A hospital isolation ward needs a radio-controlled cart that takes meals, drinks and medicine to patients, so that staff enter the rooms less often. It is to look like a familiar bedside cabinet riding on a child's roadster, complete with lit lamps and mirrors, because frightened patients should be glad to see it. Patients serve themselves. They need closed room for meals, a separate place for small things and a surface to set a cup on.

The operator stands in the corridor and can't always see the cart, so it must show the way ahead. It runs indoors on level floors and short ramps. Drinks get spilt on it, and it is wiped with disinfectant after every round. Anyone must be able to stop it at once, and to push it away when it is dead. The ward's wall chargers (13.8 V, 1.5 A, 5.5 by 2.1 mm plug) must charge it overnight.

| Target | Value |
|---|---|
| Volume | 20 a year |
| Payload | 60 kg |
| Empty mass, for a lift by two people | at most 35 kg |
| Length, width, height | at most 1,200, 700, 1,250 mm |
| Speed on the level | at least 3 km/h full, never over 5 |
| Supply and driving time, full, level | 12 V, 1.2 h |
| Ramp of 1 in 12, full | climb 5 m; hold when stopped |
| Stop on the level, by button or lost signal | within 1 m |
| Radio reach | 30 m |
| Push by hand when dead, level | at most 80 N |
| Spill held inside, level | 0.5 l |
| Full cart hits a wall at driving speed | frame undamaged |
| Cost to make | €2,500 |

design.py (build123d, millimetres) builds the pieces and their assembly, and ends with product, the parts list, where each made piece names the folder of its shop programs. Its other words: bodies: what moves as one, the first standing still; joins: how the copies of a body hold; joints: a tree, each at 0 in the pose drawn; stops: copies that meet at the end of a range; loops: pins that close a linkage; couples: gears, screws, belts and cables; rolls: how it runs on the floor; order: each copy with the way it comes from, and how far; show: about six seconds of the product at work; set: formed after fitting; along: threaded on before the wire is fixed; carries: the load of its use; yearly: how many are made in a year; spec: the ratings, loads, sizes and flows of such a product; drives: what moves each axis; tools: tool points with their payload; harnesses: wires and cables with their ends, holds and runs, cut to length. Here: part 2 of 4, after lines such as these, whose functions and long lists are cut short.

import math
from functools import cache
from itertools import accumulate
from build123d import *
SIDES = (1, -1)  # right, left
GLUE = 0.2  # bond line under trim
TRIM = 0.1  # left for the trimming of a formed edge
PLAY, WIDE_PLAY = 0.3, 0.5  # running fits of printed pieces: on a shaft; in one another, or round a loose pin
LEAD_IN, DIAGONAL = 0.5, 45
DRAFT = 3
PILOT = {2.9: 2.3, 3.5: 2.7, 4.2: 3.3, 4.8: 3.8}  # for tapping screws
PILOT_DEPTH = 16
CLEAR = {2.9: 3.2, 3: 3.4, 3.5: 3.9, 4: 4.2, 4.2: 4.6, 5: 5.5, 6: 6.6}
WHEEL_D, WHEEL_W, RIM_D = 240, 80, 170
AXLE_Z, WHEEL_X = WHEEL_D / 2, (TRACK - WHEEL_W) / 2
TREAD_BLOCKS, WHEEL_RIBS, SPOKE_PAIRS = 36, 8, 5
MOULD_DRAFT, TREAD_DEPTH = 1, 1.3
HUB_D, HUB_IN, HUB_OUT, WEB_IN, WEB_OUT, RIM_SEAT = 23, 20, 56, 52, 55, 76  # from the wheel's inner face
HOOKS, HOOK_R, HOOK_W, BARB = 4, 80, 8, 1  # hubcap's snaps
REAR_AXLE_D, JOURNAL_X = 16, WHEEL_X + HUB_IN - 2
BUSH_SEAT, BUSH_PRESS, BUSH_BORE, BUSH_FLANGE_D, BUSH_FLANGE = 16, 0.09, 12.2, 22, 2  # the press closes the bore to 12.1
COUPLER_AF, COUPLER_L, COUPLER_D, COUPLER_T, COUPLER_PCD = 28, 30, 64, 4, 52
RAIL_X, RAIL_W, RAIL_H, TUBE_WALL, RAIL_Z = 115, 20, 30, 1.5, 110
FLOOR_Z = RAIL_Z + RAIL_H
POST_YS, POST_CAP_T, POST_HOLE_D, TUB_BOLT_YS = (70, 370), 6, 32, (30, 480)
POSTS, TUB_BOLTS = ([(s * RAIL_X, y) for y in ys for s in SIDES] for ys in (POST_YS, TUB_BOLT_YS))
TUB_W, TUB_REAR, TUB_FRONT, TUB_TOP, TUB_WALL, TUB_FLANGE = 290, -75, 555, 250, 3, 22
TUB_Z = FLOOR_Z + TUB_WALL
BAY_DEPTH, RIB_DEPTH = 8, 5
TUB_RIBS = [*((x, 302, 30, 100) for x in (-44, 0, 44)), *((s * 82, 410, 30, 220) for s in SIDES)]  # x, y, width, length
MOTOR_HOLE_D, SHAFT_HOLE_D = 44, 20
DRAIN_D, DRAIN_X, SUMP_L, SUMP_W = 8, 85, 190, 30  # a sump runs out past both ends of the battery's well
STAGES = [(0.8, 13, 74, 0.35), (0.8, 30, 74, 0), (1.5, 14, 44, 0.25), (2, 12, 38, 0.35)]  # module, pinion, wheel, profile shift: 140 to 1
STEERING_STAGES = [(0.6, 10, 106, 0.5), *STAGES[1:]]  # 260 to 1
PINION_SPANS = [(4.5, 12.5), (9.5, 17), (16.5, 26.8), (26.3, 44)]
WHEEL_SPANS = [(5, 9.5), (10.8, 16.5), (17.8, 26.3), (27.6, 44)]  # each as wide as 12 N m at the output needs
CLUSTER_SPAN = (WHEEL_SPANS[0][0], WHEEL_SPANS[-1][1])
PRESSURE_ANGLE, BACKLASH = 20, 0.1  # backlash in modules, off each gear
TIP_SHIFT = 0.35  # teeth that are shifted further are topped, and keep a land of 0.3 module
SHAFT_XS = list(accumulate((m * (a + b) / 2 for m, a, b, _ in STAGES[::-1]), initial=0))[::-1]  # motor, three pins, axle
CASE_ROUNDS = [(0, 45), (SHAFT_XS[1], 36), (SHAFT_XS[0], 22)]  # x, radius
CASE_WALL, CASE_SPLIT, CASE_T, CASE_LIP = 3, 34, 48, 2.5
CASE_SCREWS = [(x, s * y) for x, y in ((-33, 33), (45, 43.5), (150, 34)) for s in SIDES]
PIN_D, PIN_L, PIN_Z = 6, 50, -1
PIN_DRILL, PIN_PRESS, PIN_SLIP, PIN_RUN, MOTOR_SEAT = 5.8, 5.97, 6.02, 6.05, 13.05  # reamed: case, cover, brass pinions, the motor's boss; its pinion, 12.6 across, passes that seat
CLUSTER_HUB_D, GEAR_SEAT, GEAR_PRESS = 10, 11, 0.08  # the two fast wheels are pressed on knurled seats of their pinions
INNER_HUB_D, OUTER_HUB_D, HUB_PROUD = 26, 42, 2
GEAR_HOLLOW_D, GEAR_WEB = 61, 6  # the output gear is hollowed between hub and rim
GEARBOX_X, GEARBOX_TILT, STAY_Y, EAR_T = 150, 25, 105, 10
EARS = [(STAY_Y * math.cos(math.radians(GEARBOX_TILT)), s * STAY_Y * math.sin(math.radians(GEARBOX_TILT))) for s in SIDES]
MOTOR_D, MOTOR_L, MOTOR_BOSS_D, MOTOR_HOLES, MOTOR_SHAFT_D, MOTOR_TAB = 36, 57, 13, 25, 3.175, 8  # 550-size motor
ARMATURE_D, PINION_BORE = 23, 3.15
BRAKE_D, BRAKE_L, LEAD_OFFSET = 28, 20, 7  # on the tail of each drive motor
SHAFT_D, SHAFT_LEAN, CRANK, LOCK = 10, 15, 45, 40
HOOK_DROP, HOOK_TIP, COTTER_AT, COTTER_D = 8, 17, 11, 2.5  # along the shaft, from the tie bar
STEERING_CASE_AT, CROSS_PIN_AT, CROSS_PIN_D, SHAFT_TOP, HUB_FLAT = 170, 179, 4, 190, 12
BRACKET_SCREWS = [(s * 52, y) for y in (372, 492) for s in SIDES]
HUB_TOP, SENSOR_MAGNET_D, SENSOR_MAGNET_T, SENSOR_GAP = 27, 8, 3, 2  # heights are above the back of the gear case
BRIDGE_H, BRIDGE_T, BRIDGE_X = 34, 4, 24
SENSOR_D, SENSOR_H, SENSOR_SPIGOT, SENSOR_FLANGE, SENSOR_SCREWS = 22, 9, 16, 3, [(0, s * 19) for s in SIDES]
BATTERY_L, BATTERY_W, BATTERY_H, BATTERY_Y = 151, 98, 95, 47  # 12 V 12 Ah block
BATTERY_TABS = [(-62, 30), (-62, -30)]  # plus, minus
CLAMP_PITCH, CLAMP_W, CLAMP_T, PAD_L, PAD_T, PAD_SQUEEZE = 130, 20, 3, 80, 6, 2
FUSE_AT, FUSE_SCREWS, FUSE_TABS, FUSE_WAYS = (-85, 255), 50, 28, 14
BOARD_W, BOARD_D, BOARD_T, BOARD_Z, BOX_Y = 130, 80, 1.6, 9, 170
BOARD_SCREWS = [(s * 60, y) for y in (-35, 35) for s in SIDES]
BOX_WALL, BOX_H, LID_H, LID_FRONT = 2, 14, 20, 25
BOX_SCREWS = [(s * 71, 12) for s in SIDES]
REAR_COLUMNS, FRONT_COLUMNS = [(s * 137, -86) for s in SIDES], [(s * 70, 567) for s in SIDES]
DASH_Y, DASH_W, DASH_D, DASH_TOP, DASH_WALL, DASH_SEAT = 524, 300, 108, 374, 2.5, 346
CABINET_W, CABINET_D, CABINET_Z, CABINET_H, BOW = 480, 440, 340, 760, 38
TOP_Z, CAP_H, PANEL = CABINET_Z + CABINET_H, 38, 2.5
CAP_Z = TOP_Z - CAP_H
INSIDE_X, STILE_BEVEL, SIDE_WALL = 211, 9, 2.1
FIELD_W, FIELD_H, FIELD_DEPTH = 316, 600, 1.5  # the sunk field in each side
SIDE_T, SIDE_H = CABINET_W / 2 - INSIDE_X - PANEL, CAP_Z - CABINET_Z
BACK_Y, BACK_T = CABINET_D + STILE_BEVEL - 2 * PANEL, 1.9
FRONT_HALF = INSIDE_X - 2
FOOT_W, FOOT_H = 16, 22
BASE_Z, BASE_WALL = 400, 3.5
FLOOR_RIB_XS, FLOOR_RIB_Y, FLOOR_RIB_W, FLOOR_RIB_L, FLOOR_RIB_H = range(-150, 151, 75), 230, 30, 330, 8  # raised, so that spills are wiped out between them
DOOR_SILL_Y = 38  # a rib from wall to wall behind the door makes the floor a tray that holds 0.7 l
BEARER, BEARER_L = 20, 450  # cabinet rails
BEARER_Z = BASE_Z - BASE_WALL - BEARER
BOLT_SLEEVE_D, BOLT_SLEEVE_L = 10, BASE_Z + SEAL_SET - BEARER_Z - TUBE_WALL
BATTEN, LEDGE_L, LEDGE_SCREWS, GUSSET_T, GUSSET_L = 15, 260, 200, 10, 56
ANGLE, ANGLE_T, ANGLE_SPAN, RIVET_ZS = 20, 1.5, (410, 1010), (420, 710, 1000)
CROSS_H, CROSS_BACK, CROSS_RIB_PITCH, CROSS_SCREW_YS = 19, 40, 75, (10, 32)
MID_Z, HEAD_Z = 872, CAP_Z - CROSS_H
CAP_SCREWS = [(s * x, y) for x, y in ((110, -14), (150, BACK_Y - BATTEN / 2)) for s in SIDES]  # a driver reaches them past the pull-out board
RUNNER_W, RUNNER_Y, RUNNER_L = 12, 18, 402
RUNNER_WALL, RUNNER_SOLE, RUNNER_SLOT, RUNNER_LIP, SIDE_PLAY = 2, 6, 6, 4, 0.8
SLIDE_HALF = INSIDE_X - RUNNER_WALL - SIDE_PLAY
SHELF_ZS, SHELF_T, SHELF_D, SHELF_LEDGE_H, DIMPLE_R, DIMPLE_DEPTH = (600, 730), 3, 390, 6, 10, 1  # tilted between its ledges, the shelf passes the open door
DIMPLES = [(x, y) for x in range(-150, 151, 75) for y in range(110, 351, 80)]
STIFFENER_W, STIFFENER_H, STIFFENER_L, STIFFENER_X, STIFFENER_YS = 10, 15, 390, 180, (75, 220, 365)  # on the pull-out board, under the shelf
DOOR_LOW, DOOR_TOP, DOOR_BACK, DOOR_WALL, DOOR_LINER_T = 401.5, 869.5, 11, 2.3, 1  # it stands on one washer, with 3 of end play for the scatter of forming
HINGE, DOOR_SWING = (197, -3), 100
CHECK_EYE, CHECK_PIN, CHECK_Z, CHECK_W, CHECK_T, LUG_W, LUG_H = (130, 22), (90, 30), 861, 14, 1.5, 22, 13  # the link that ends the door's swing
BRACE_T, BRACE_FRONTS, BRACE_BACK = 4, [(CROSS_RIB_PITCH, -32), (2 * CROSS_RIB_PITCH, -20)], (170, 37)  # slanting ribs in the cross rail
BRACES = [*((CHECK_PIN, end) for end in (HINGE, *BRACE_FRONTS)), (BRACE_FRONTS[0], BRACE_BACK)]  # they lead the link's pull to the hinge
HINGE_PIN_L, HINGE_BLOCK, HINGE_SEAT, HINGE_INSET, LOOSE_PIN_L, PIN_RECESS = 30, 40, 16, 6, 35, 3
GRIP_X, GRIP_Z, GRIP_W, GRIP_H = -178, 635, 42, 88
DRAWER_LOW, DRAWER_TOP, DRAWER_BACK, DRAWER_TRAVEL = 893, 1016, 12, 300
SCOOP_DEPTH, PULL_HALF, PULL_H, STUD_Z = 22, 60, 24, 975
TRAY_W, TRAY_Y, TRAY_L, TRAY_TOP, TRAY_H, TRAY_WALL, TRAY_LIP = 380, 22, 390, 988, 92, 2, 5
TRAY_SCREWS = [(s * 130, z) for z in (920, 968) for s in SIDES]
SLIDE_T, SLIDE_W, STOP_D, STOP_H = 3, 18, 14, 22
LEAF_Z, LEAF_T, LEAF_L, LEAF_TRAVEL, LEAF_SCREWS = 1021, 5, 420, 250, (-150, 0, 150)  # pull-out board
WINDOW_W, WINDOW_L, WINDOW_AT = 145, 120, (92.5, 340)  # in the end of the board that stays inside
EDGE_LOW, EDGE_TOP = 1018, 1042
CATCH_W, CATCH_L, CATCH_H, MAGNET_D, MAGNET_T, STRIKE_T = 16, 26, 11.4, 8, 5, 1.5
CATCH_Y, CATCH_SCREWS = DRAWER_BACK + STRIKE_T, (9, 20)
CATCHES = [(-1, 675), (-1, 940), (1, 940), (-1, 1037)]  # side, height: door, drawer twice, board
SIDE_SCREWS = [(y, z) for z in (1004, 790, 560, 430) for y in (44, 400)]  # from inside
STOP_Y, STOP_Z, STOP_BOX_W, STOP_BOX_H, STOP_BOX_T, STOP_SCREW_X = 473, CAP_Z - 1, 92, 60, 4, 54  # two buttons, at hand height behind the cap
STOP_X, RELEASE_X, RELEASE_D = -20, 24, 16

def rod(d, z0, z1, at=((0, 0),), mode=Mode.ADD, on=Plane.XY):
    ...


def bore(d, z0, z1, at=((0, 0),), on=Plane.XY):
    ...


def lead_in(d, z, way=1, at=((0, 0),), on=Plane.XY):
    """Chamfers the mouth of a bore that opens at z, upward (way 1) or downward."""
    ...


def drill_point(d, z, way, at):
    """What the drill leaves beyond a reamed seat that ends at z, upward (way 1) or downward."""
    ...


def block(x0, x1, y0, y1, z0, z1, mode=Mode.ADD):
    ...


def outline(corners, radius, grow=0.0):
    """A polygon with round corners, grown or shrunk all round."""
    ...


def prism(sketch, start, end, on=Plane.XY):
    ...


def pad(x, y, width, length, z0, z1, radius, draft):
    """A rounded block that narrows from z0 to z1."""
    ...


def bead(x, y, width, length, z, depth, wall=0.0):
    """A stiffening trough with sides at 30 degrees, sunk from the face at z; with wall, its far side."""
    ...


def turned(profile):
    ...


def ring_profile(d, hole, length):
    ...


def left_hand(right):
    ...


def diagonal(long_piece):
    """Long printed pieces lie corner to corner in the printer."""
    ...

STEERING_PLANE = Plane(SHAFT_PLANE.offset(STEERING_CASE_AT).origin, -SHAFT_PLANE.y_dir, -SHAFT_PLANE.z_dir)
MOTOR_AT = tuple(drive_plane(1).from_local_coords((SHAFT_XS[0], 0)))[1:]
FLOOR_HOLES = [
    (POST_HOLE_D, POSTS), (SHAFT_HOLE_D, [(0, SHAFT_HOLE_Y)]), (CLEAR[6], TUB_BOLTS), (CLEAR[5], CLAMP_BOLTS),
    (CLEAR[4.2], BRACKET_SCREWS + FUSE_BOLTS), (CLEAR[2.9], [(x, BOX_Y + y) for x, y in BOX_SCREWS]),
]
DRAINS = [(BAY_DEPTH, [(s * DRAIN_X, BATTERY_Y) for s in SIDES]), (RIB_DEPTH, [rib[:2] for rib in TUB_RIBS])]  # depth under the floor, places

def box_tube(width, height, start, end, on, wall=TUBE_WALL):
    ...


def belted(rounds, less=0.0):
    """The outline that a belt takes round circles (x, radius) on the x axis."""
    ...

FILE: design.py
def make_steering_bracket():
    """A long plain bearing for the steering shaft, and two columns for its gearbox."""
    (half, rear), (_, front) = BRACKET_SCREWS[0], BRACKET_SCREWS[-1]
    seat = CASE_T + HUB_PROUD + PLAY
    with BuildPart() as bracket:
        with BuildPart(STEERING_PLANE):
            rod(22, seat, 130)
            rod(11, EAR_T, 130, EARS)
            block(0, EARS[0][0], -2, 2, seat + 6, 130)
            block(-2, 2, -34, 34, seat + 20, 130)
            block(EARS[0][0] - 2, EARS[0][0] + 2, EARS[1][1], EARS[0][1], seat + 6, 130)
            for x, y in EARS:
                block(x - 2, x + 2, y, y + math.copysign(14, y), EAR_T + 4, 130)
        split(bisect_by=Plane.XY.offset(TUB_Z))
        with BuildSketch(Plane((0, (rear + front) / 2, TUB_Z))):
            RectangleRounded(2 * half + 18, front - rear + 18, 9)
        extrude(amount=4)
        rod(11, TUB_Z, TUB_Z + 14, BRACKET_SCREWS)
        bore(PILOT[4.2], TUB_Z, TUB_Z + 12, BRACKET_SCREWS)
        bore(SHAFT_D + PLAY, 0, 130, on=STEERING_PLANE)
        bore(PILOT[4.8], EAR_T, EAR_T + 18, EARS, STEERING_PLANE)
    return bracket.part


def make_sensor_bridge():
    """Stands on the back of the steering gear case, and holds the angle sensor over the magnet in the gear's hub."""
    (x, y), (_, half), top = CASE_SCREWS[0], SENSOR_SCREWS[0], BRIDGE_T - BRIDGE_H
    with BuildPart() as bridge:
        with BuildSketch(), Locations((x, 0)):
            RectangleRounded(2 * (-x - BRIDGE_X), 2 * y + 12, 5)
        extrude(amount=-BRIDGE_T)
        block(-BRIDGE_X - BRIDGE_T, -BRIDGE_X, -half - 4, half + 4, -BRIDGE_H, 0)
        with BuildSketch(Plane.XY.offset(top)):
            RectangleRounded(SENSOR_D + 2, 2 * half + 8, 8)
            Rectangle(BRIDGE_X, 2 * half + 8, align=(Align.MAX, Align.CENTER))
        extrude(amount=-BRIDGE_T)
        with BuildSketch(*(Plane.XZ.offset(s * half) for s in SIDES)):
            Polygon((-BRIDGE_X, -BRIDGE_T), (-BRIDGE_X, top), (0, top), (0, top + 4), align=None)
        extrude(amount=1, both=True)
        rod(7, top, top + 5, SENSOR_SCREWS)
        bore(PILOT[2.9], -BRIDGE_H, top + 3.5, SENSOR_SCREWS)
        bore(SENSOR_SPIGOT + PLAY, -BRIDGE_H, top)
        lead_in(SENSOR_SPIGOT + PLAY, -BRIDGE_H, -1)
        bore(CLEAR[3.5], -BRIDGE_T, 0, CASE_SCREWS[:2])
    return bridge.part


def tub_form(wall):
    """The room in the tub (wall 0), or the tub as a solid."""
    less = 2 * (TUB_WALL - wall)
    with BuildPart() as form:
        add(pad(0, (TUB_REAR + TUB_FRONT) / 2, TUB_W - less, TUB_FRONT - TUB_REAR - less, TUB_TOP, TUB_Z - wall, 27 + wall, DRAFT))
        fillet(form.edges().group_by(Axis.Z)[0], 7 + wall)
        for length, width in ((BATTERY_L + 5, BATTERY_W + 5), (SUMP_L, SUMP_W)):
            with BuildPart() as well:
                add(pad(0, BATTERY_Y, length + 2 * wall, width + 2 * wall, TUB_Z + 1, TUB_Z - BAY_DEPTH - wall, 6 + wall, 6))
                fillet(well.edges().group_by(Axis.Z)[0], 1 + wall)
        add([bead(*rib, TUB_Z, RIB_DEPTH, wall) for rib in TUB_RIBS])
    return form.part


def make_tub():
    with BuildPart() as tub:
        add(tub_form(TUB_WALL))
        block(-TUB_W / 2 - TUB_FLANGE, TUB_W / 2 + TUB_FLANGE, TUB_REAR - TUB_FLANGE, TUB_FRONT + TUB_FLANGE, TUB_TOP - TUB_WALL, TUB_TOP)
        add(tub_form(0), mode=Mode.SUBTRACT)
        for d, places in FLOOR_HOLES:
            bore(d, FLOOR_Z, TUB_Z + 1, places)
        for depth, places in DRAINS:
            bore(DRAIN_D, FLOOR_Z - depth, TUB_Z, places)
        bore(CLEAR[4.2], TUB_TOP - TUB_WALL, TUB_TOP, REAR_COLUMNS + FRONT_COLUMNS)
        bore(MOTOR_HOLE_D, -TUB_W, TUB_W, [MOTOR_AT], Plane.YZ)
    return tub.part


# Wheels. They and their hubcaps are spares for ride-on cars.

COUPLER_SCREWS = [tuple(place.position)[:2] for place in PolarLocations(COUPLER_PCD / 2, 4)]
WHEEL_MIDWALL = [  # radius, height: through the web and round the tyre, within the wall
    (HUB_D / 2 - 2, WEB_IN + 1.5), (RIM_D / 2 + 1.5, WEB_IN + 1.5), (RIM_D / 2 + 1.5, RIM_SEAT - 1.5), (RIM_D / 2 + 5.5, RIM_SEAT - 1.5), (RIM_D / 2 + 12.5, WHEEL_W - 1.5),
    (WHEEL_D / 2 - 15, WHEEL_W - 1.5), (WHEEL_D / 2 - 6.5, WHEEL_W - 6), (WHEEL_D / 2 - 2.5, WHEEL_W - 15), (WHEEL_D / 2 - 2.5, WHEEL_W / 2),
]


def make_wheel():
    r, rim, w, hub, hole = WHEEL_D / 2, RIM_D / 2, WHEEL_W, HUB_D / 2, BUSH_SEAT / 2
    taper = lambda height: height * math.tan(math.radians(MOULD_DRAFT))
    shoulder, rib_h = r - taper(w / 2), WEB_IN - HUB_IN
    with BuildPart() as wheel:
        with BuildSketch(*(Plane(turn * Plane.YZ.offset(hub - 1).location) for turn in PolarLocations(0, WHEEL_RIBS))):
            Polygon((-0.8, HUB_IN), (0.8, HUB_IN), (1.4, w), (-1.4, w), align=None)
        extrude(amount=r)
        add(turned([*WHEEL_MIDWALL, (r - 2.5, 0), (hub - 2, 0)]), mode=Mode.INTERSECT)
        with BuildSketch(Plane.XZ):
            with BuildLine():
                outside = FilletPolyline((rim + 12, w), (shoulder, w), (r, w / 2), radius=17)
                inside = FilletPolyline((rim + 13, w - 3), (shoulder - 4.3, w - 3), (shoulder - 4.3 + taper(w), 0), radius=14)
                Polyline(outside @ 1, (shoulder, 1), (shoulder - 1, 0), inside @ 1)
                outer_face = [(rim + 5, RIM_SEAT), (rim + 0.4, RIM_SEAT), (rim, WEB_OUT), (hub, WEB_OUT), (hub, HUB_OUT)]
                seat = [(hole, HUB_OUT), (hole, HUB_IN)]
                inner_face = [(hub, HUB_IN), (hub + taper(rib_h), WEB_IN), (rim + 3, WEB_IN), (rim + 3.4, RIM_SEAT - 3), (rim + 6, RIM_SEAT - 3)]
                Polyline(outside @ 0, *outer_face, *seat, *inner_face, inside @ 0)
            make_face()
        revolve(axis=Axis.Z)
        with Locations(*((x, y, HUB_IN + rib_h / 2) for x, y in COUPLER_SCREWS)):
            Cone(4, 4 + taper(rib_h), rib_h)
        for place, d, depth in ((Pos(0, 0, HUB_IN), PILOT[4.2] + 0.1, 10), (Pos(0, 0, WEB_OUT) * Rot(180, 0, 0), 5.6, 22)):  # pilots, and cores from behind
            with Locations(*(Pos(at) * place for at in COUPLER_SCREWS)):
                Cone(d / 2, d / 2 - taper(depth), depth, align=(Align.CENTER, Align.CENTER, Align.MIN), mode=Mode.SUBTRACT)
        with Locations((0, 0, WEB_OUT - 1.5)), PolarLocations(HOOK_R - 1.8, HOOKS, 180 / WHEEL_RIBS):
            Box(4, HOOK_W + 0.4, 4, mode=Mode.SUBTRACT)
        for s in SIDES:  # tread grooves run out to either side, staggered
            groove = pad(r + 3 - TREAD_DEPTH, 0, 6, 5, w / 2 + 4 * s, w / 2 + s * (w / 2 + 1), 1.2, -MOULD_DRAFT)
            with PolarLocations(0, TREAD_BLOCKS, s * 90 / TREAD_BLOCKS):
                add(groove, mode=Mode.SUBTRACT)
    return wheel.part


def make_hubcap():
    rim, catch = RIM_D / 2, WEB_IN - PLAY
    hook = [(HOOK_R - 2, RIM_SEAT + 1), (HOOK_R - 2, catch - 4), (HOOK_R - 0.8, catch - 4), (HOOK_R + BARB, catch - 0.8), (HOOK_R + BARB, catch), (HOOK_R, catch), (HOOK_R, RIM_SEAT + 1)]
    with BuildPart() as arm:
        with BuildSketch(Plane.XZ):
            Polygon(*hook, align=None)
        extrude(amount=HOOK_W / 2, both=True)
    with BuildPart() as cap:
        with BuildSketch(Plane.XY.offset(RIM_SEAT)):
            Circle(rim + 4)
            Circle(rim - 8, mode=Mode.SUBTRACT)
            with PolarLocations(48, SPOKE_PAIRS), Locations(*(Pos(0, s * 10) * Rot(0, 0, s * 7) for s in SIDES)):
                Rectangle(64, 7)
        extrude(amount=3)
        rod(46, WEB_OUT + 5, WHEEL_W)
        chamfer(cap.edges().group_by(Axis.Z)[-1], 0.8)
        bore(41, WEB_OUT, WHEEL_W - 2.5)
        with PolarLocations(0, HOOKS, 180 / WHEEL_RIBS):
            add(arm.part)
    return cap.part


def make_coupler():
    with BuildPart() as coupler:
        with BuildSketch():
            RegularPolygon(COUPLER_AF / 2, 6, major_radius=False)
        extrude(amount=-COUPLER_L)
        chamfer(coupler.edges().group_by(Axis.Z)[0], 1)
        rod(COUPLER_D, -COUPLER_T, 0)
        bore(REAR_AXLE_D + 1, -COUPLER_L, 0)
        lead_in(REAR_AXLE_D + 1, -COUPLER_L, -1)
        bore(CLEAR[4.2], -COUPLER_T, 0, COUPLER_SCREWS)
    return coupler.part


# Gearboxes


def tip_radius(module, count, shift):
    return module * (count / 2 + 1 + min(shift, TIP_SHIFT))


def teeth(module, count, shift):
    """An involute gear's outline, with a tooth on +x."""
    pressure, pitch = math.radians(PRESSURE_ANGLE), module * count / 2
    base, tip, root = pitch * math.cos(pressure), tip_radius(module, count, shift), pitch - module * (1.25 - shift)
    start = max(base, root) if base > root + 0.05 else root
    involute = lambda angle: math.tan(angle) - angle
    half = lambda r: (math.pi / 2 + 2 * shift * math.tan(pressure) - BACKLASH) / count + involute(pressure) - involute(math.acos(min(base / r, 1)))
    at = lambda k, r, side: Vector(r, 0).rotate(Axis.Z, 360 * k / count + side * math.degrees(half(r)))
    edges = []
    for k in range(count):
        for s in SIDES:
            edges.append(Edge.make_three_point_arc(at(k, start, s), at(k, (start + tip) / 2, s), at(k, tip, s)))
            if start > root:
                edges.append(Edge.make_line(at(k, root, s), at(k, start, s)))
        edges += [Edge.make_line(at(k, tip, -1), at(k, tip, 1)), Edge.make_line(at(k, root, 1), at(k + 1, root, -1))]
    return Face(Wire(edges))


def toothed_wheel(stages, k):
    module, _, count, shift = stages[k]
    return prism(teeth(module, count, -shift), *WHEEL_SPANS[k])


def toothed_pinion(stages, k):
    module, count, _, shift = stages[k]
    return prism(teeth(module, count, shift), *PINION_SPANS[k])


def motor_pinion(stages):
    with BuildPart() as pinion:
        add(toothed_pinion(stages, 0))
        bore(PINION_BORE, *PINION_SPANS[0])
    return pinion.part


def pressed_wheel(stages, k):
    with BuildPart() as wheel:
        add(toothed_wheel(stages, k))
        bore(GEAR_SEAT, *WHEEL_SPANS[k])
    return wheel.part


def pinion_blank(k, crest):
    """The profile of a brass pinion: a hub that fills the case, the seat for the wheel of the stage before, and a collar for the teeth."""
    (low, high), (start, end), entry = CLUSTER_SPAN, PINION_SPANS[k], WHEEL_SPANS[k - 1][0]
    hub, seat = CLUSTER_HUB_D / 2, (GEAR_SEAT + GEAR_PRESS) / 2
    nose = [(hub, z) for z in sorted({low, entry})]
    return [(PIN_RUN / 2, low), *nose, (seat, entry + LEAD_IN), (seat, start), (crest, start), (crest, end), (hub, end), (hub, high), (PIN_RUN / 2, high)]


def cluster_pinion(k):
    with BuildPart() as pinion:
        add(turned(pinion_blank(k, GEAR_SEAT / 2 + 1)))
        add(toothed_pinion(STAGES, k))
        bore(PIN_RUN, *CLUSTER_SPAN)
    return pinion.part


def make_drive_pinion():
    return motor_pinion(STAGES)


def make_steering_pinion():
    return motor_pinion(STEERING_STAGES)


def make_first_gear():
    return pressed_wheel(STAGES, 0)


def make_steering_first_gear():
    return pressed_wheel(STEERING_STAGES, 0)


def make_second_pinion():
    return cluster_pinion(1)


def make_second_gear():
    return pressed_wheel(STAGES, 1)


def make_third_pinion():
    return cluster_pinion(2)


def make_third_gear():
    """The slow wheel and the last pinion, on a hub that fills the case."""
    with BuildPart() as gear:
        rod(GEAR_SEAT, *CLUSTER_SPAN)
        add([toothed_wheel(STAGES, 2), toothed_pinion(STAGES, 3)])
        bore(PIN_D + 0.2, *CLUSTER_SPAN)
        lead_in(PIN_D + 0.2, CLUSTER_SPAN[0], -1)
    return gear.part


def output_blank(start, end):
    with BuildPart() as gear:
        add(toothed_wheel(STAGES, 3))
        bore(GEAR_HOLLOW_D, WHEEL_SPANS[3][0], WHEEL_SPANS[3][1] - GEAR_WEB)
        rod(OUTER_HUB_D, *WHEEL_SPANS[3])
        rod(INNER_HUB_D, start, WHEEL_SPANS[3][0])
        rod(INNER_HUB_D + 4, CASE_WALL + PLAY, WHEEL_SPANS[3][0])
        rod(OUTER_HUB_D + 6, WHEEL_SPANS[3][1], CASE_T - CASE_WALL - PLAY)
        rod(OUTER_HUB_D, WHEEL_SPANS[3][1], end)
        chamfer(gear.edges().group_by(Axis.Z)[0] + gear.edges().group_by(Axis.Z)[-1], LEAD_IN)
    return gear.part


def make_output_gear():
    floor = WHEEL_X + HUB_IN - COUPLER_L - GEARBOX_X
    with BuildPart() as gear:
        add(output_blank(-HUB_PROUD, floor + 20))
        with BuildSketch(Plane.XY.offset(floor)):
            RegularPolygon((COUPLER_AF + WIDE_PLAY) / 2, 6, major_radius=False)
        extrude(amount=20, mode=Mode.SUBTRACT)
        bore(REAR_AXLE_D + PLAY, -HUB_PROUD, floor)
        lead_in(REAR_AXLE_D + PLAY, -HUB_PROUD, -1)
    return gear.part


def make_steering_gear():
    """Its hub closes over the shaft, and carries the angle sensor's magnet."""
    top, bottom = -HUB_TOP, CASE_T + HUB_PROUD
    with BuildPart() as gear:
        add(output_blank(top, bottom))
        bore(SHAFT_D + PLAY, STEERING_CASE_AT - SHAFT_TOP - 2, bottom)
        bore(SENSOR_MAGNET_D + GLUE, top, top + SENSOR_MAGNET_T)
        bore(SENSOR_MAGNET_D / 2, top, 0)  # lets the powder out
        lead_in(SHAFT_D + PLAY, bottom)
        for s in SIDES:
            block(-HUB_FLAT, HUB_FLAT, s * HUB_FLAT, s * INNER_HUB_D, top, -HUB_PROUD, Mode.SUBTRACT)
        bore(CROSS_PIN_D - GEAR_PRESS, -INNER_HUB_D, INNER_HUB_D, [(0, STEERING_CASE_AT - CROSS_PIN_AT)], Plane.XZ)
    return gear.part


PINS = [(x, 0) for x in SHAFT_XS[1:4]]
MOTOR_SCREWS = [(SHAFT_XS[0], s * MOTOR_HOLES / 2) for s in SIDES]


def make_gear_case():
    with BuildPart() as case:
        extrude(belted(CASE_ROUNDS), CASE_SPLIT)
        extrude(belted(CASE_ROUNDS, 1.7), CASE_SPLIT + CASE_LIP)
        rod(8, 0, CASE_SPLIT, CASE_SCREWS)
        with BuildSketch(), Locations((EARS[0][0], 0)):
            SlotCenterToCenter(2 * EARS[0][1], 16, rotation=90)
        extrude(amount=EAR_T)
        add(prism(belted(CASE_ROUNDS, CASE_WALL), CASE_WALL, CASE_T), mode=Mode.SUBTRACT)
        rod(13, PIN_Z - 4, WHEEL_SPANS[0][0] - PLAY, PINS)
        bore(PIN_PRESS, PIN_Z, CASE_T, PINS)
        drill_point(PIN_DRILL, PIN_Z, -1, PINS)
        lead_in(PIN_PRESS, WHEEL_SPANS[0][0] - PLAY, at=PINS)
        bore(INNER_HUB_D + WIDE_PLAY, 0, CASE_WALL)
        bore(MOTOR_SEAT, 0, CASE_WALL, [(SHAFT_XS[0], 0)])
        bore(CLEAR[3], 0, CASE_WALL, MOTOR_SCREWS)
        bore(CLEAR[5], 0, EAR_T, EARS)
        bore(PILOT[3.5], 0, CASE_SPLIT, CASE_SCREWS)
    return case.part


def make_gear_cover():
    boss = WHEEL_SPANS[-1][1] + PLAY
    with BuildPart() as cover:
        add(prism(belted(CASE_ROUNDS), CASE_SPLIT, CASE_T))
        rod(8, CASE_SPLIT, CASE_T, CASE_SCREWS)
        add(prism(belted(CASE_ROUNDS, CASE_WALL), 0, CASE_T - CASE_WALL), mode=Mode.SUBTRACT)
        add(prism(belted(CASE_ROUNDS, 1.3), 0, CASE_SPLIT + CASE_LIP + PLAY), mode=Mode.SUBTRACT)
        rod(13, boss, PIN_Z + PIN_L + 4.5, PINS)
        bore(PIN_SLIP, boss, PIN_Z + PIN_L + 0.5, PINS)
        drill_point(PIN_DRILL, PIN_Z + PIN_L + 0.5, 1, PINS)
        lead_in(PIN_SLIP, boss, -1, PINS)
        bore(OUTER_HUB_D + WIDE_PLAY, 0, CASE_T)
        bore(CLEAR[3.5], 0, CASE_T, CASE_SCREWS)
    return cover.part


def gear_places(plane, stages):
    """Rotor, three clusters and output gear, each turned so that its teeth mesh."""
    angles = [0]
    for _, pinion, wheel, _ in stages[::-1]:
        angles.insert(0, (180 + (180 - angles[0] * wheel) / pinion) % (360 / pinion))
    return [plane.location * Pos(x, 0) * Rot(0, 0, angle) for x, angle in zip(SHAFT_XS, angles)]


# Electrics


def make_battery_clamp():
    with BuildPart() as clamp:
        with BuildSketch():
            SlotCenterToCenter(CLAMP_PITCH, CLAMP_W, rotation=90)
            with GridLocations(0, CLAMP_PITCH, 1, 2):
                Circle(CLEAR[5] / 2, mode=Mode.SUBTRACT)
        extrude(amount=CLAMP_T)
    return clamp.part


def make_battery_pad():
    with BuildPart() as foam:
        with BuildSketch():
            RectangleRounded(CLAMP_W, PAD_L, 3)
        extrude(amount=PAD_T)
    return foam.part


def make_control_board():
    with BuildPart() as board:
        block(-BOARD_W / 2, BOARD_W / 2, -BOARD_D / 2, BOARD_D / 2, 0, BOARD_T)
        bore(CLEAR[2.9], 0, BOARD_T, BOARD_SCREWS)
    return board.part


def box_outline(front, grow):
    x, y = BOARD_W / 2 + 1, BOARD_D / 2 + 1
    return outline([(-x, -y), (x, -y), (x, front), (-x, front)], 1.5, grow)


def make_controller_box():
    with BuildPart() as box:
        extrude(box_outline(BOARD_D / 2 + 1, BOX_WALL), BOX_H)
        rod(9, 0, BOX_H, BOX_SCREWS)
        add(prism(box_outline(BOARD_D / 2 + 1, 0), BOX_WALL, BOX_H), mode=Mode.SUBTRACT)
        rod(7, 0, BOARD_Z, BOARD_SCREWS)
        block(-BOARD_W / 2, BOARD_W / 2, LID_FRONT - 1, LID_FRONT + 1, 0, BOARD_Z)  # carries the board behind its sockets
        bore(PILOT[2.9], 0, BOARD_Z, BOARD_SCREWS)
        bore(PILOT[2.9], 0, BOX_H, BOX_SCREWS)
    return box.part


def make_controller_lid():
    """Covers the circuit, and leaves the row of sockets free."""
    with BuildPart() as lid:
        extrude(box_outline(LID_FRONT - BOX_WALL, BOX_WALL), LID_H)
        rod(9, 0, 3, BOX_SCREWS)
        extrude(box_outline(LID_FRONT - BOX_WALL, 0), LID_H - BOX_WALL, mode=Mode.SUBTRACT)
        bore(CLEAR[2.9], 0, 3, BOX_SCREWS)
        with BuildSketch(Plane((0, -10, LID_H))), GridLocations(9, 0, 11, 1):
            SlotOverall(36, 2.5, rotation=90)
        extrude(amount=-BOX_WALL, mode=Mode.SUBTRACT)
    return lid.part


# Cabinet

BOW_R = ((CABINET_W / 2) ** 2 + BOW**2) / (2 * BOW)
SLOPE = math.tan(math.radians(DRAFT))
RUNNER_ZS = [TRAY_TOP - TRAY_WALL - SLIDE_T, LEAF_Z]
LEDGE_Z = BASE_Z - BASE_WALL - BATTEN / 2
RIVET_IN = ANGLE / 2 + 1
FRAME_SCREWS = [  # y, z on each liner: floor ledge, middle rail, head rail, back rail
    *((CABINET_D / 2 + s * LEDGE_SCREWS / 2, LEDGE_Z) for s in SIDES),
    *((y, z + CROSS_H / 2) for z in (MID_Z, HEAD_Z) for y in CROSS_SCREW_YS),
    (BACK_Y - BATTEN / 2, CAP_Z - BATTEN / 2),
]
STRIKE_X = INSIDE_X - CATCH_W / 2 - 2
SHELF_Y = RUNNER_Y + RUNNER_L - SHELF_D
STOP_BOX_SCREWS = [(s * STOP_SCREW_X, CAP_Z - BATTEN / 2) for s in SIDES]  # x, z
CATCH_ZS = sorted({z for _, z in CATCHES})
CHECK_WAY = (Vector(CHECK_PIN) - Vector(CHECK_EYE)).normalized()
DRAWER_STOP_Y, LEAF_STOP_Y = (CROSS_BACK + travel + STOP_D / 2 for travel in (DRAWER_TRAVEL, LEAF_TRAVEL))


def bowed(half, back, depth=0.0):
    """The plan of a front piece: the cabinet's bow, depth behind its face, closed by a straight back."""
    with BuildSketch() as plan:
        with Locations((0, BOW_R - BOW)):
            Circle(BOW_R - depth)
        with Locations((0, back)):
            Rectangle(2 * half, back + 2 * BOW, align=(Align.CENTER, Align.MAX), mode=Mode.INTERSECT)
    return plan.sketch


def make_cabinet_rail():
    """A sleeve passes its upper wall, so that each bolt clamps metal only."""
    with BuildPart() as rail:
        add(box_tube(BEARER, BEARER, -BEARER_L / 2, BEARER_L / 2, Plane.YZ))
        for d, start in ((CLEAR[6], -BEARER), (BOLT_SLEEVE_D + 0.2, 0)):
            bore(d, start, BEARER, [(s * RAIL_X, 0) for s in SIDES])
    return rail.part

def base_form(depth):
    """The solid under the base's surface, wider and longer than the base is trimmed."""
    low = CABINET_Z - 6
    with BuildPart() as form:
        for z in (low, BASE_Z - depth):
            lean = (BASE_Z - z) * SLOPE
            with BuildSketch(Plane.XY.offset(z)):
                add(bowed(INSIDE_X + FLOOR_RIB_W + lean, BACK_Y + 12 + lean, depth - lean))
        loft(ruled=True)
        fillet(form.edges().filter_by_position(Axis.Z, low + 1, BASE_Z), 8 - depth)
        ribs = [(0, DOOR_SILL_Y, 2 * INSIDE_X + FLOOR_RIB_W, FLOOR_RIB_W), *((x, FLOOR_RIB_Y, FLOOR_RIB_W, FLOOR_RIB_L) for x in FLOOR_RIB_XS)]
        add([bead(*rib, BASE_WALL - BASE_Z, FLOOR_RIB_H, BASE_WALL - depth).mirror(Plane.XY) for rib in ribs])
    return form.part


def make_cabinet_base():
    with BuildPart() as base:
        add(base_form(0))
        block(TRIM - INSIDE_X, INSIDE_X - TRIM, -2 * BOW, BACK_Y - TRIM, CABINET_Z, MID_Z, Mode.INTERSECT)
        add(base_form(BASE_WALL), mode=Mode.SUBTRACT)
        bore(BOLT_SLEEVE_D + 1, BASE_Z - BASE_WALL, BASE_Z, POSTS)
        bore(PIN_D + WIDE_PLAY, BASE_Z - 9, BASE_Z, [HINGE])
    return base.part


def make_floor_ledge():
    with BuildPart() as ledge:
        Box(BATTEN, LEDGE_L, BATTEN)
        bore(PILOT[4.2], -BATTEN, BATTEN, [(s * LEDGE_SCREWS / 2, 0) for s in SIDES], Plane.YZ)
    return ledge.part


@cache
def make_right_gusset():
    """Leads the load on the floor's front edge from its skirt into the side"""
    corners = [(-BOW, CABINET_Z + 2), (10, CABINET_Z + 2), (10, CABINET_Z + FOOT_H), (GUSSET_L, BASE_Z - BATTEN), (GUSSET_L, BASE_Z), (-BOW, BASE_Z)]
    with BuildPart() as gusset:
        add(prism(outline(corners, 2), INSIDE_X - GUSSET_T, INSIDE_X, Plane.YZ))
        add(Pos(0, 0, GLUE) * base_form(BASE_WALL + GLUE), mode=Mode.INTERSECT)
    return gusset.part


def make_left_gusset():
    return left_hand(make_right_gusset())


def make_back_rail():
    with BuildPart() as rail:
        Box(2 * INSIDE_X, BATTEN, BATTEN)
        for s in SIDES:
            bore(PILOT[4.2], s * (INSIDE_X - PILOT_DEPTH), s * INSIDE_X, on=Plane.YZ)
        bore(CLEAR[4.2], -BATTEN, BATTEN, [(x, 0) for x, _ in CAP_SCREWS[2:]])
        bore(PILOT[4.2], -BATTEN, BATTEN, [(x, 0) for x, _ in STOP_BOX_SCREWS], Plane.XZ)
    return rail.part


def make_side_liner():
    """The inner wall of a side. Its x runs along the cabinet's depth, its y upward."""
    with BuildPart() as liner:
        with BuildSketch():
            with Locations((CABINET_D / 2, CABINET_Z + SIDE_H / 2)):
                RectangleRounded(CABINET_D + 2 * STILE_BEVEL, SIDE_H, 2)
            with Locations((CABINET_D / 2, CABINET_Z)):
                RectangleRounded(CABINET_D - 2 * FOOT_W, 2 * FOOT_H, 6, mode=Mode.SUBTRACT)
            with Locations(*((y, BEARER_Z + BEARER / 2 - 0.15) for y in POST_YS)):
                RectangleRounded(BEARER + PLAY, BEARER + PLAY, 2, mode=Mode.SUBTRACT)
            catch_holes = [(CATCH_Y + y, z) for y in CATCH_SCREWS for z in CATCH_ZS]
            for d, places in ((CLEAR[4.2], FRAME_SCREWS + SIDE_SCREWS), (CLEAR[4], [(BACK_Y - RIVET_IN, z) for z in RIVET_ZS]), (CLEAR[2.9], catch_holes)):
                with Locations(*places):
                    Circle(d / 2, mode=Mode.SUBTRACT)
        extrude(amount=PANEL)
    return liner.part


def side_form(depth, below=0.0):
    """The solid under a side's outer face, which looks along z; below lengthens it for the forming tool."""
    bevel = STILE_BEVEL / SIDE_T
    with BuildPart() as form:
        for z in (-below, SIDE_T - depth):
            less = z * SLOPE + depth + PLAY
            with BuildSketch(Plane.XY.offset(z)) as plan:
                Rectangle(CABINET_D + 2 * (STILE_BEVEL - z * bevel - depth * math.hypot(1, bevel)), SIDE_H - 2 * less)
                with Locations((0, -SIDE_H / 2)):
                    RectangleRounded(CABINET_D - 2 * (FOOT_W - less), 2 * (FOOT_H + less), 6 + less, mode=Mode.SUBTRACT)
                fillet(plan.vertices().filter_by(lambda v: abs(v.Y) > SIDE_H / 2 - less - 1), 6 - less)
        loft(ruled=True)
        fillet(form.edges().group_by(Axis.Z)[-1], 4 - depth)
        add(pad(0, 0, FIELD_W + depth, FIELD_H + depth, SIDE_T - depth, SIDE_T - depth - FIELD_DEPTH, 20, DIAGONAL), mode=Mode.SUBTRACT)
    return form.part


def make_cabinet_side():
    with BuildPart() as side:
        add(side_form(0, -TRIM))
        add(side_form(SIDE_WALL, 4), mode=Mode.SUBTRACT)
    return side.part


def make_side_boss():
    """Glued into a side, which is screwed to its liner and comes off for cleaning and service."""
    height = SIDE_T - SIDE_WALL
    with BuildPart() as boss:
        rod(10, 0, height)
        rod(26, height - 2, height)
        fillet(boss.edges(Select.NEW).filter_by(GeomType.CIRCLE), 2)
        bore(PILOT[4.2], 0, PILOT_DEPTH)
    return boss.part


def back_form(depth, margin=0.0):
    """What lies under the back's outer face, or depth under it."""
    with BuildPart() as form:
        block(-INSIDE_X - margin, INSIDE_X + margin, CABINET_Z - margin, CAP_Z + margin, -40, BACK_T - depth)
        add([bead(x, (BASE_Z + MID_Z) / 2, 30, 420, BACK_T, 5, depth) for x in range(-150, 151, 60)], mode=Mode.SUBTRACT)
        fillet(form.edges(Select.NEW), 4 - depth)
    return form.part


def make_cabinet_back():
    with BuildPart() as back:
        add(back_form(0, -TRIM))
        add(back_form(BACK_T, 1), mode=Mode.SUBTRACT)
        bore(CLEAR[4], 0, BACK_T, [(s * (INSIDE_X - RIVET_IN), z) for s in SIDES for z in RIVET_ZS])
        bore(CLEAR[4.2], 0, BACK_T, STOP_BOX_SCREWS)
    return back.part


def make_stop_box():
    """A hood for the stop and release buttons, open below. It is screwed through the back into the back rail"""
    half, foot = STOP_BOX_W / 2, BACK_Y + BACK_T

    def plan(wall):
        with BuildSketch() as shape, Locations((0, foot)):
            Rectangle(2 * (half - wall), 2 * (STOP_Y - foot) - wall, align=(Align.CENTER, Align.MIN))
            fillet(shape.vertices().group_by(Axis.Y)[-1], 20 - wall)
        return shape.sketch

    with BuildPart() as hood:
        add(prism(plan(0), STOP_Z - STOP_BOX_H, STOP_Z))
        block(-STOP_SCREW_X - 7, STOP_SCREW_X + 7, foot, foot + STOP_BOX_T, STOP_Z - BATTEN, STOP_Z)
        add(prism(plan(DASH_WALL), STOP_Z - STOP_BOX_H, STOP_Z - STOP_BOX_T), mode=Mode.SUBTRACT)
        for d, x in ((22.3, STOP_X), (RELEASE_D + 0.2, RELEASE_X)):  # IEC 60947 22 and 16 mm holes
            bore(d, STOP_Z - STOP_BOX_T, STOP_Z, [(x, STOP_Y)])
        bore(CLEAR[4.2], -foot - STOP_BOX_T, -foot, STOP_BOX_SCREWS, Plane.XZ)
    return hood.part


def make_corner_angle():
    low, high = ANGLE_SPAN
    with BuildPart() as angle:
        block(0, ANGLE, 0, ANGLE_T, 0, high - low)
        block(0, ANGLE_T, 0, ANGLE, 0, high - low)
        for leg in (Plane.XZ, Plane.YZ):
            bore(CLEAR[4], -ANGLE_T, ANGLE_T, [(RIVET_IN, z - low) for z in RIVET_ZS], leg)
    return angle.part


def cap_form(depth, below=0.0):
    with BuildPart() as form:
        for z in (-below, CAP_H - depth):
            less = z * SLOPE + depth - 2
            with BuildSketch(Plane.XY.offset(z)) as plan:
                add(bowed(CABINET_W / 2 - less, CABINET_D + STILE_BEVEL - less, less))
                fillet(plan.vertices(), 10 - less)
        loft(ruled=True)
        fillet(form.edges().group_by(Axis.Z)[-1], 6 - depth)
    return form.part


def make_top_cap():
    with BuildPart() as cap:
        add(cap_form(0, -TRIM))
        add(cap_form(PANEL, 4), mode=Mode.SUBTRACT)
    return cap.part


def make_cap_boss():
    height = CAP_H - PANEL
    with BuildPart() as boss:
        rod(11, 0, height)
        with BuildSketch(Plane.XY.offset(height)):
            RectangleRounded(60, 12, 3)
        extrude(amount=-2.5)
        add(prism(outline([(-5, 4), (5, 4), (28, height - 1), (-28, height - 1)], 1), -1, 1, Plane.XZ))
        bore(PILOT[4.2], 0, 20)
    return boss.part


def make_cross_rail():
    """Over the door and under the cap: a hollow bowed bar, open downward so that nothing gathers in it."""
    with BuildPart() as rail:
        extrude(bowed(INSIDE_X, CROSS_BACK), CROSS_H)
        with BuildSketch():
            add(bowed(INSIDE_X - 19, CROSS_BACK - 2.5, 2.5))
            with GridLocations(CROSS_RIB_PITCH, 0, 5, 1):
                Rectangle(2, 200, mode=Mode.SUBTRACT)
            for start, end in BRACES:
                SlotCenterPoint((Vector(start) + Vector(end)) / 2, end, BRACE_T, mode=Mode.SUBTRACT)
            with Locations(*CAP_SCREWS[:2]):
                Circle(8, mode=Mode.SUBTRACT)
            with Locations(HINGE, CHECK_PIN):
                Circle(10, mode=Mode.SUBTRACT)
        extrude(amount=CROSS_H - 2, mode=Mode.SUBTRACT)
        for s in SIDES:
            bore(PILOT[4.2], s * (INSIDE_X - PILOT_DEPTH), s * INSIDE_X, [(y, CROSS_H / 2) for y in CROSS_SCREW_YS], Plane.YZ)
        bore(CLEAR[4.2], 0, CROSS_H, CAP_SCREWS[:2])
        bore(10, 0, CROSS_H - BATTEN, CAP_SCREWS[:2])
        bore(PIN_D + WIDE_PLAY, 0, CROSS_H, [HINGE, CHECK_PIN])
        bore(15, CROSS_H - PIN_RECESS, CROSS_H, [HINGE, CHECK_PIN])
        lead_in(PIN_D + WIDE_PLAY, CROSS_H - PIN_RECESS, at=[HINGE])
    return diagonal(rail.part)


def make_runner():
    with BuildPart() as runner:
        block(0, RUNNER_W, -RUNNER_L / 2, RUNNER_L / 2, -RUNNER_SOLE, RUNNER_SLOT + RUNNER_LIP)
        block(RUNNER_WALL, RUNNER_W, -RUNNER_L / 2, RUNNER_L / 2, 0, RUNNER_SLOT, Mode.SUBTRACT)
    return runner.part


def make_shelf_ledge():
    with BuildPart() as ledge:
        Box(RUNNER_W, RUNNER_L, SHELF_LEDGE_H)
    return ledge.part


def make_stiffener():
    with BuildPart() as stiffener:
        Box(STIFFENER_W, STIFFENER_L, STIFFENER_H)
    return stiffener.part


def shelf_outline():
    with BuildSketch() as plan:
        Rectangle(2 * INSIDE_X - 2, SHELF_D, align=(Align.CENTER, Align.MIN))
        with Locations((0, -35)):
            Circle(100, mode=Mode.SUBTRACT)  # room for a flask that stands below
        fillet(plan.vertices(), 8)
    return plan.sketch


def make_shelf():
    with BuildPart() as shelf:
        extrude(shelf_outline(), SHELF_T)
        with Locations(*((x, y, SHELF_T + DIMPLE_R - DIMPLE_DEPTH) for x, y in DIMPLES)):
            Sphere(DIMPLE_R, mode=Mode.SUBTRACT)
    return shelf.part


def door_form(depth, behind=0.0):
    """The solid behind the door's face; behind lengthens it for the forming tool."""
    less = depth - behind * SLOPE
    rim = pad(0, (DOOR_LOW + DOOR_TOP) / 2, 2 * (FRONT_HALF - less), DOOR_TOP - DOOR_LOW - 2 * less, -DOOR_BACK - behind, BOW + 2, 7 - less, DRAFT)
    with BuildPart() as form:
        add(Plane.XZ * rim)
        add(prism(bowed(INSIDE_X + 5, 30, depth), CABINET_Z, TOP_Z), mode=Mode.INTERSECT)
        fillet(form.faces().sort_by(Axis.Y)[0].edges(), 5 - depth)
    return form.part


def grip_outline(grow=0.0):
    x, z, h = GRIP_X, GRIP_Z, GRIP_H / 2
    return outline([(x, z - h), (x + 20, z - h), (x + GRIP_W, z - 18), (x + GRIP_W, z + 18), (x + 20, z + h), (x, z + h)], 5, grow)


def make_door():
    with BuildPart() as door:
        add(door_form(0, -TRIM))
        add(door_form(DOOR_WALL, 4), mode=Mode.SUBTRACT)
        add(prism(grip_outline(), 0, BOW, Plane.XZ), mode=Mode.SUBTRACT)
        for z in (DOOR_LOW, DOOR_TOP):
            bore(PIN_D + 0.1, z - 6, z + 6, [HINGE])
    return door.part


def make_door_liner():
    with BuildPart() as liner:
        with BuildSketch():
            RectangleRounded(2 * FRONT_HALF, DOOR_TOP - DOOR_LOW, 8)
            with Locations((-CHECK_EYE[0], CHECK_Z - (LUG_H + DOOR_LOW + DOOR_TOP) / 2)):
                RectangleRounded(LUG_W + 2, LUG_H + 2, 1.5, mode=Mode.SUBTRACT)
        extrude(amount=DOOR_LINER_T)
    return liner.part


def make_door_grip():
    """A cup behind the door's opening, wider than it, so that fingers hook behind the edge."""
    with BuildPart() as grip:
        add(prism(grip_outline(14), -DOOR_BACK, BOW, Plane.XZ))
        add(prism(grip_outline(11), 2 - DOOR_BACK, BOW, Plane.XZ), mode=Mode.SUBTRACT)
        add(prism(bowed(INSIDE_X, 30, DOOR_WALL + GLUE), CABINET_Z, TOP_Z), mode=Mode.INTERSECT)
    return grip.part


def make_hinge_block():
    """Lies in the door's lower corner, and holds the fixed pin."""
    low = DOOR_LOW + HINGE_INSET
    with BuildPart() as hinge:
        block(HINGE[0] - HINGE_BLOCK, HINGE[0] + 5.5, -BOW, DOOR_BACK, low, low + HINGE_BLOCK)
        add(prism(bowed(INSIDE_X, 30, DOOR_WALL + GLUE), CABINET_Z, TOP_Z), mode=Mode.INTERSECT)
        bore(PIN_D + GLUE, low, low + HINGE_SEAT, [HINGE])
        lead_in(PIN_D + GLUE, low, -1, [HINGE])
    return hinge.part


def make_head_block():
    """Lies in the door's upper corner. It takes the loose pin, and the pull of the check on a lug that passes the liner."""
    (x, y), top = CHECK_EYE, DOOR_TOP - HINGE_INSET
    with BuildPart() as head:
        block(x - HINGE_BLOCK, HINGE[0] + 5.5, -BOW, DOOR_BACK, top - HINGE_SEAT - 4, top)
        add(prism(bowed(INSIDE_X, 30, DOOR_WALL + GLUE), CABINET_Z, TOP_Z), mode=Mode.INTERSECT)
        block(x - LUG_W / 2, x + LUG_W / 2, DOOR_BACK, y + 9, CHECK_Z - LUG_H, CHECK_Z)
        fillet(head.edges().filter_by(Axis.Z).group_by(Axis.Y)[-1], 6)
        bore(PIN_D + PLAY, CHECK_Z - LUG_H, CHECK_Z, [CHECK_EYE])
        bore(PIN_D + WIDE_PLAY, top - HINGE_SEAT, top, [HINGE])
        lead_in(PIN_D + WIDE_PLAY, top, at=[HINGE])
    return head.part


def make_door_check():
    """A slotted link, which stops the door before it levers on the side's edge."""
    eye, pin = (Vector(at) - Vector(HINGE) for at in (CHECK_EYE, CHECK_PIN))
    near, far = pin.length - eye.length - 3, (pin - eye.rotate(Axis.Z, DOOR_SWING)).length - PLAY / 2
    with BuildPart() as check:
        with BuildSketch():
            with Locations((far / 2, 0)):
                SlotCenterToCenter(far + 4, CHECK_W)
            with Locations(((near + far) / 2, 0)):
                SlotCenterToCenter(far - near, PIN_D + PLAY, mode=Mode.SUBTRACT)
            Circle((PIN_D + PLAY) / 2, mode=Mode.SUBTRACT)
        extrude(amount=CHECK_T)
    return check.part


def tray_wall():
    """The outside of the tray's front wall, which leans by its draft."""
    return Plane(Pos(0, TRAY_Y, TRAY_TOP) * Rot(90 + DRAFT, 0, 0) * Pos(0, -TRAY_TOP))


def tray_form(wall):
    less = 2 * (TRAY_WALL - wall)
    with BuildPart() as form:
        add(pad(0, TRAY_Y + TRAY_L / 2, TRAY_W - less, TRAY_L - less, TRAY_TOP, TRAY_TOP - TRAY_H + TRAY_WALL - wall, 25 + wall, DRAFT))
        fillet(form.edges().group_by(Axis.Z)[0], 10 + wall)
    return form.part


def make_drawer_tray():
    with BuildPart() as tray:
        add(tray_form(TRAY_WALL))
        block(-SLIDE_HALF, SLIDE_HALF, TRAY_Y - TRAY_LIP, TRAY_Y + TRAY_L + TRAY_LIP, TRAY_TOP - TRAY_WALL, TRAY_TOP)
        add(tray_form(0), mode=Mode.SUBTRACT)
        bore(CLEAR[4.2], -4, 1, TRAY_SCREWS, tray_wall())
        bore(CLEAR[4.2], TRAY_TOP - TRAY_H, TRAY_TOP, [(0, DRAWER_STOP_Y)])
    return tray.part


def make_drawer_slide():
    """An angle that stiffens the tray's flange against its wall."""
    with BuildPart() as slide:
        block(0, SLIDE_W, -TRAY_L / 2, TRAY_L / 2, -SLIDE_T, 0)
        block(0, SLIDE_T, -TRAY_L / 2, TRAY_L / 2, -SLIDE_W, 0)
    return slide.part


def make_drawer_front():
    def solid(wall):
        with BuildPart() as form:
            add(prism(bowed(FRONT_HALF - wall, DRAWER_BACK + wall, wall), DRAWER_LOW + wall, DRAWER_TOP - wall))
            with BuildSketch(Plane.YZ):  # a slanted cut through the bow leaves a crescent under the board's edge
                knee = DRAWER_TOP - SCOOP_DEPTH - 1.25 * wall
                Polygon((-BOW - 4, knee - 3), (-BOW + 40, knee + 30), (-BOW - 4, knee + 30), align=None)
            extrude(amount=INSIDE_X, both=True, mode=Mode.SUBTRACT)
            with BuildSketch(Plane.XZ.offset(14 - wall)), Locations((0, DRAWER_LOW + PULL_H - pull_r)):
                Circle(pull_r + wall)
            extrude(amount=BOW, mode=Mode.SUBTRACT)
        return form.part

    pull_r = (PULL_HALF**2 + PULL_H**2) / (2 * PULL_H)
    with BuildPart() as bosses:
        rod(11, 0, 70, TRAY_SCREWS, on=tray_wall())
        rod(14, -DRAWER_BACK, BOW, [(s * STRIKE_X, z) for s, z in CATCHES[1:3]], on=Plane.XZ)
        add(prism(bowed(INSIDE_X, 60, 1), DRAWER_LOW, DRAWER_TOP), mode=Mode.INTERSECT)
    with BuildPart() as front:
        add(solid(0).cut(solid(2)))
        add(bosses.part)
        block(-35, 35, 4 - BOW, -17, DRAWER_LOW + 10, DRAWER_LOW + PULL_H + 4, Mode.SUBTRACT)  # fingers reach up behind the face
        rod(14, BOW - 1, BOW + 2, [(0, STUD_Z)], on=Plane.XZ)  # blanked seat for a lock
        bore(8, BOW, BOW + 2, [(0, STUD_Z)], Plane.XZ)
        bore(PILOT[4.2], 0, 14, TRAY_SCREWS, tray_wall())
    return diagonal(front.part)


def make_pull_out_board():
    with BuildPart() as board:
        with BuildSketch():
            RectangleRounded(2 * SLIDE_HALF, LEAF_L, 3, align=(Align.CENTER, Align.MIN))
            with Locations((0, LEAF_STOP_Y + 6), *((x, 9) for x in LEAF_SCREWS)):
                Circle(CLEAR[5] / 2, mode=Mode.SUBTRACT)
            with Locations(*((s * WINDOW_AT[0], WINDOW_AT[1]) for s in SIDES)):
                RectangleRounded(WINDOW_W, WINDOW_L, 15, mode=Mode.SUBTRACT)
        extrude(amount=LEAF_T)
    return board.part


def make_board_edge():
    seat, screws = LEAF_Z + LEAF_T, [(x, 3) for x in LEAF_SCREWS]
    with BuildPart() as edge:
        add(prism(bowed(FRONT_HALF, DRAWER_BACK), EDGE_LOW, EDGE_TOP))
        fillet(edge.edges().filter_by(GeomType.CIRCLE), 2)
        add(prism(bowed(FRONT_HALF - 20, DRAWER_BACK - 2, 3.5), EDGE_LOW, EDGE_TOP - 2), mode=Mode.SUBTRACT)
        rod(11, seat, EDGE_TOP - 1, screws)
        block(-INSIDE_X, INSIDE_X, -6, DRAWER_BACK, EDGE_LOW, seat, Mode.SUBTRACT)
        bore(PILOT[4.2], seat, EDGE_TOP - 2, screws)
    return diagonal(edge.part)


def make_slide_stop():
    with BuildPart() as stop:
        rod(STOP_D, 0, STOP_H)
        chamfer(stop.edges().group_by(Axis.Z)[-1], LEAD_IN)
        bore(PILOT[4.2], 0, STOP_H)
    return stop.part


def make_magnet_holder():
    """Holds a magnet. Its x runs inward from the liner, its y back from the magnet's face."""
    with BuildPart() as catch:
        block(0, CATCH_W + 2, 0, CATCH_L, -CATCH_H / 2, CATCH_H / 2)
        fillet(catch.edges().filter_by(Axis.Y).group_by(Axis.X)[-1], 3)
        bore(MAGNET_D + 0.1, -MAGNET_T, 0, [(INSIDE_X - STRIKE_X, 0)], Plane.XZ)
        bore(PILOT[2.9], 0, 10, [(y, 0) for y in CATCH_SCREWS], Plane.YZ)
    return catch.part


def make_strike():
    with BuildPart() as strike:
        rod(MAGNET_D + 2, 0, STRIKE_T)
    return strike.part


# Bought parts


def tapping_screw(d, length):
    with BuildPart() as screw:
        add(turned([(0, -length), (0.1 * d, -length), (d / 2, 0.8 * d - length), (d / 2, 0), (0.95 * d, 0), (0.95 * d, 0.48 * d), (0.62 * d, 0.83 * d), (0, 0.83 * d)]))
        with Locations((0, 0, 0.83 * d)), PolarLocations(0, 2, angular_range=180):
            Box(d, d / 5, 0.8 * d, mode=Mode.SUBTRACT)
    return screw.part


def cap_screw(d, length):
    """ISO 4762"""
    head, key = {3: (5.5, 2.5), 4: (7, 3), 5: (8.5, 4), 6: (10, 5)}[d]
    with BuildPart() as screw:
        rod(d, -length, 0)
        rod(head, 0, d)
        chamfer(screw.edges().group_by(Axis.Z)[0] + screw.edges().group_by(Axis.Z)[-1], d / 10)
        with BuildSketch(Plane.XY.offset(d)):
            RegularPolygon(key / 2, 6, major_radius=False)
        extrude(amount=-0.55 * d, mode=Mode.SUBTRACT)
    return screw.part


def set_screw(d, length):
    """ISO 4026"""
    with BuildPart() as screw:
        rod(d, -length, 0)
        chamfer(screw.edges().group_by(Axis.Z)[0], 0.6)
        with BuildSketch():
            RegularPolygon(d / 4, 6, major_radius=False)
        extrude(amount=-2, mode=Mode.SUBTRACT)
    return screw.part


def nut(d, flats, height, collar=0.0):
    with BuildPart() as piece:
        with BuildSketch():
            RegularPolygon(flats / 2, 6, major_radius=False)
        extrude(amount=height)
        if collar:
            rod(0.9 * flats, height, height + collar)
        bore(d, 0, height + collar)
    return piece.part


def washer(hole, d, thickness):
    return turned([(hole / 2, 0), (d / 2, 0), (d / 2, thickness), (hole / 2, thickness)])


def button_screw(length):
    """ISO 7380, M6"""
    with BuildPart() as screw:
        with BuildSketch(Plane.XZ):
            with BuildLine():
                crown = ThreePointArc((5.25, 0.5), (3.9, 2.1), (2.1, 3.3))
                Polyline(crown @ 1, (0, 3.3), (0, -length), (2.4, -length), (3, 0.6 - length), (3, 0), (5.25, 0), crown @ 0)
            make_face()
        revolve(axis=Axis.Z)
        with BuildSketch(Plane.XY.offset(3.3)):
            RegularPolygon(2, 6, major_radius=False)
        extrude(amount=-2.1, mode=Mode.SUBTRACT)
    return screw.part


def make_loose_pin():
    """ISO 2341"""
    r = PIN_D / 2
    return turned([(0, -LOOSE_PIN_L), (r - 1, -LOOSE_PIN_L), (r, 2 - LOOSE_PIN_L), (r, 0), (5, 0), (5, 1.5), (4.5, 2), (0, 2)])


def rivet(d, grip):
    r, height = 0.875 * d, 0.6 * d
    with BuildPart() as piece:
        with BuildSketch(Plane.XZ):
            with BuildLine():
                for start, end in (((0, height), (r, 0)), ((r, -grip), (0, -grip - height))):
                    RadiusArc(start, end, (r**2 + height**2) / (2 * height))
                Polyline((r, 0), (d / 2, 0), (d / 2, -grip), (r, -grip))
                Line((0, height), (0, -grip - height))
            make_face()
        revolve(axis=Axis.Z)
    return piece.part


def make_split_pin():
    with BuildPart() as pin:
        rod(COTTER_D - 0.2, -SHAFT_D / 2 - 1, SHAFT_D / 2 + 1)
        with Locations(Pos(0, 0, SHAFT_D / 2 + 2.7) * Rot(90, 0, 0)):
            Torus(1.9, 0.9)
        block(-5, 5, -1, 1, -SHAFT_D / 2 - 1.1, -SHAFT_D / 2)  # the legs, spread
    return pin.part


def make_spring_pin():
    """ISO 8752"""
    with BuildPart() as pin:
        add(turned(ring_profile(CROSS_PIN_D, CROSS_PIN_D - 1.6, 2 * HUB_FLAT)))
        block(-0.2, 0.2, 0, CROSS_PIN_D, 0, 2 * HUB_FLAT, Mode.SUBTRACT)
    return pin.part


def blanking_plug(d, hole=0.0):
    r = d / 2 + 0.05
    return turned([(hole / 2, -4), (r - 0.4, -4), (r, -3), (r, 0), (r + 1.5, 0), (r + 1.5, 0.4), (r, 1), (0, 1), *[(0, 0), (hole / 2, 0)] * (hole > 0)])


def motor_case(braked):
    with BuildPart() as motor:
        rod(MOTOR_D, -MOTOR_L, 0)
        fillet(motor.edges().filter_by(GeomType.CIRCLE), 1.5)
        rod(MOTOR_D + 2.5, -42, -10)
        rod(MOTOR_BOSS_D, -MOTOR_L - 4, 4)
        if braked:
            rod(BRAKE_D, -MOTOR_L - BRAKE_L, -MOTOR_L)
            chamfer(motor.edges().group_by(Axis.Z)[0], 1)
        else:
            with Locations((0, 0, -MOTOR_L - MOTOR_TAB / 2)), GridLocations(MOTOR_HOLES, 0, 2, 1):
                Box(0.5, 4.8, MOTOR_TAB)
        bore(MOTOR_SHAFT_D + 0.05, -MOTOR_L, 4)
        bore(ARMATURE_D + 1, 4 - MOTOR_L, -6)
        bore(3, -5, 0, [(0, s * MOTOR_HOLES / 2) for s in SIDES])
    return motor.part


def make_rotor():
    with BuildPart() as shaft:
        rod(MOTOR_SHAFT_D, 0.1 - MOTOR_L, PINION_SPANS[0][1])
        rod(ARMATURE_D, -40, -12)
        rod(9, 5 - MOTOR_L, -6.2)  # commutator and thrust collar
    return shaft.part


def make_angle_sensor():
    with BuildPart() as sensor:
        with BuildSketch():
            SlotCenterToCenter(2 * SENSOR_SCREWS[0][1], 8, rotation=90)
        extrude(amount=SENSOR_FLANGE)
        rod(SENSOR_D, 0, SENSOR_H)
        rod(SENSOR_SPIGOT, HUB_TOP + SENSOR_GAP - BRIDGE_H, 0)
        bore(CLEAR[2.9], 0, SENSOR_FLANGE, SENSOR_SCREWS)
    return sensor.part


def make_battery():
    with BuildPart() as battery:
        with BuildSketch():
            RectangleRounded(BATTERY_L, BATTERY_W, 4)
        extrude(amount=BATTERY_H)
        for x, y in BATTERY_TABS:
            block(x - 0.4, x + 0.4, y - 3.15, y + 3.15, BATTERY_H, BATTERY_H + 8)
    return battery.part


def make_fuse_holder():
    """Two ways on one feed: the drive's breaker and the control fuse."""
    with BuildPart() as holder:
        with BuildSketch():
            SlotCenterToCenter(FUSE_SCREWS, 14, rotation=90)
        extrude(amount=3)
        block(-FUSE_WAYS, FUSE_WAYS, -19, 19, 0, 14)
        with Locations((0, 0, 19)), GridLocations(FUSE_WAYS, 0, 2, 1):
            Box(5, 19, 10)
        with Locations((0, -FUSE_TABS / 2, 18), *((s * FUSE_WAYS / 2, FUSE_TABS / 2, 18) for s in SIDES)):
            Box(6.3, 0.8, 8)
        bore(CLEAR[4], 0, 3, [(0, s * FUSE_SCREWS / 2) for s in SIDES])
    return holder.part
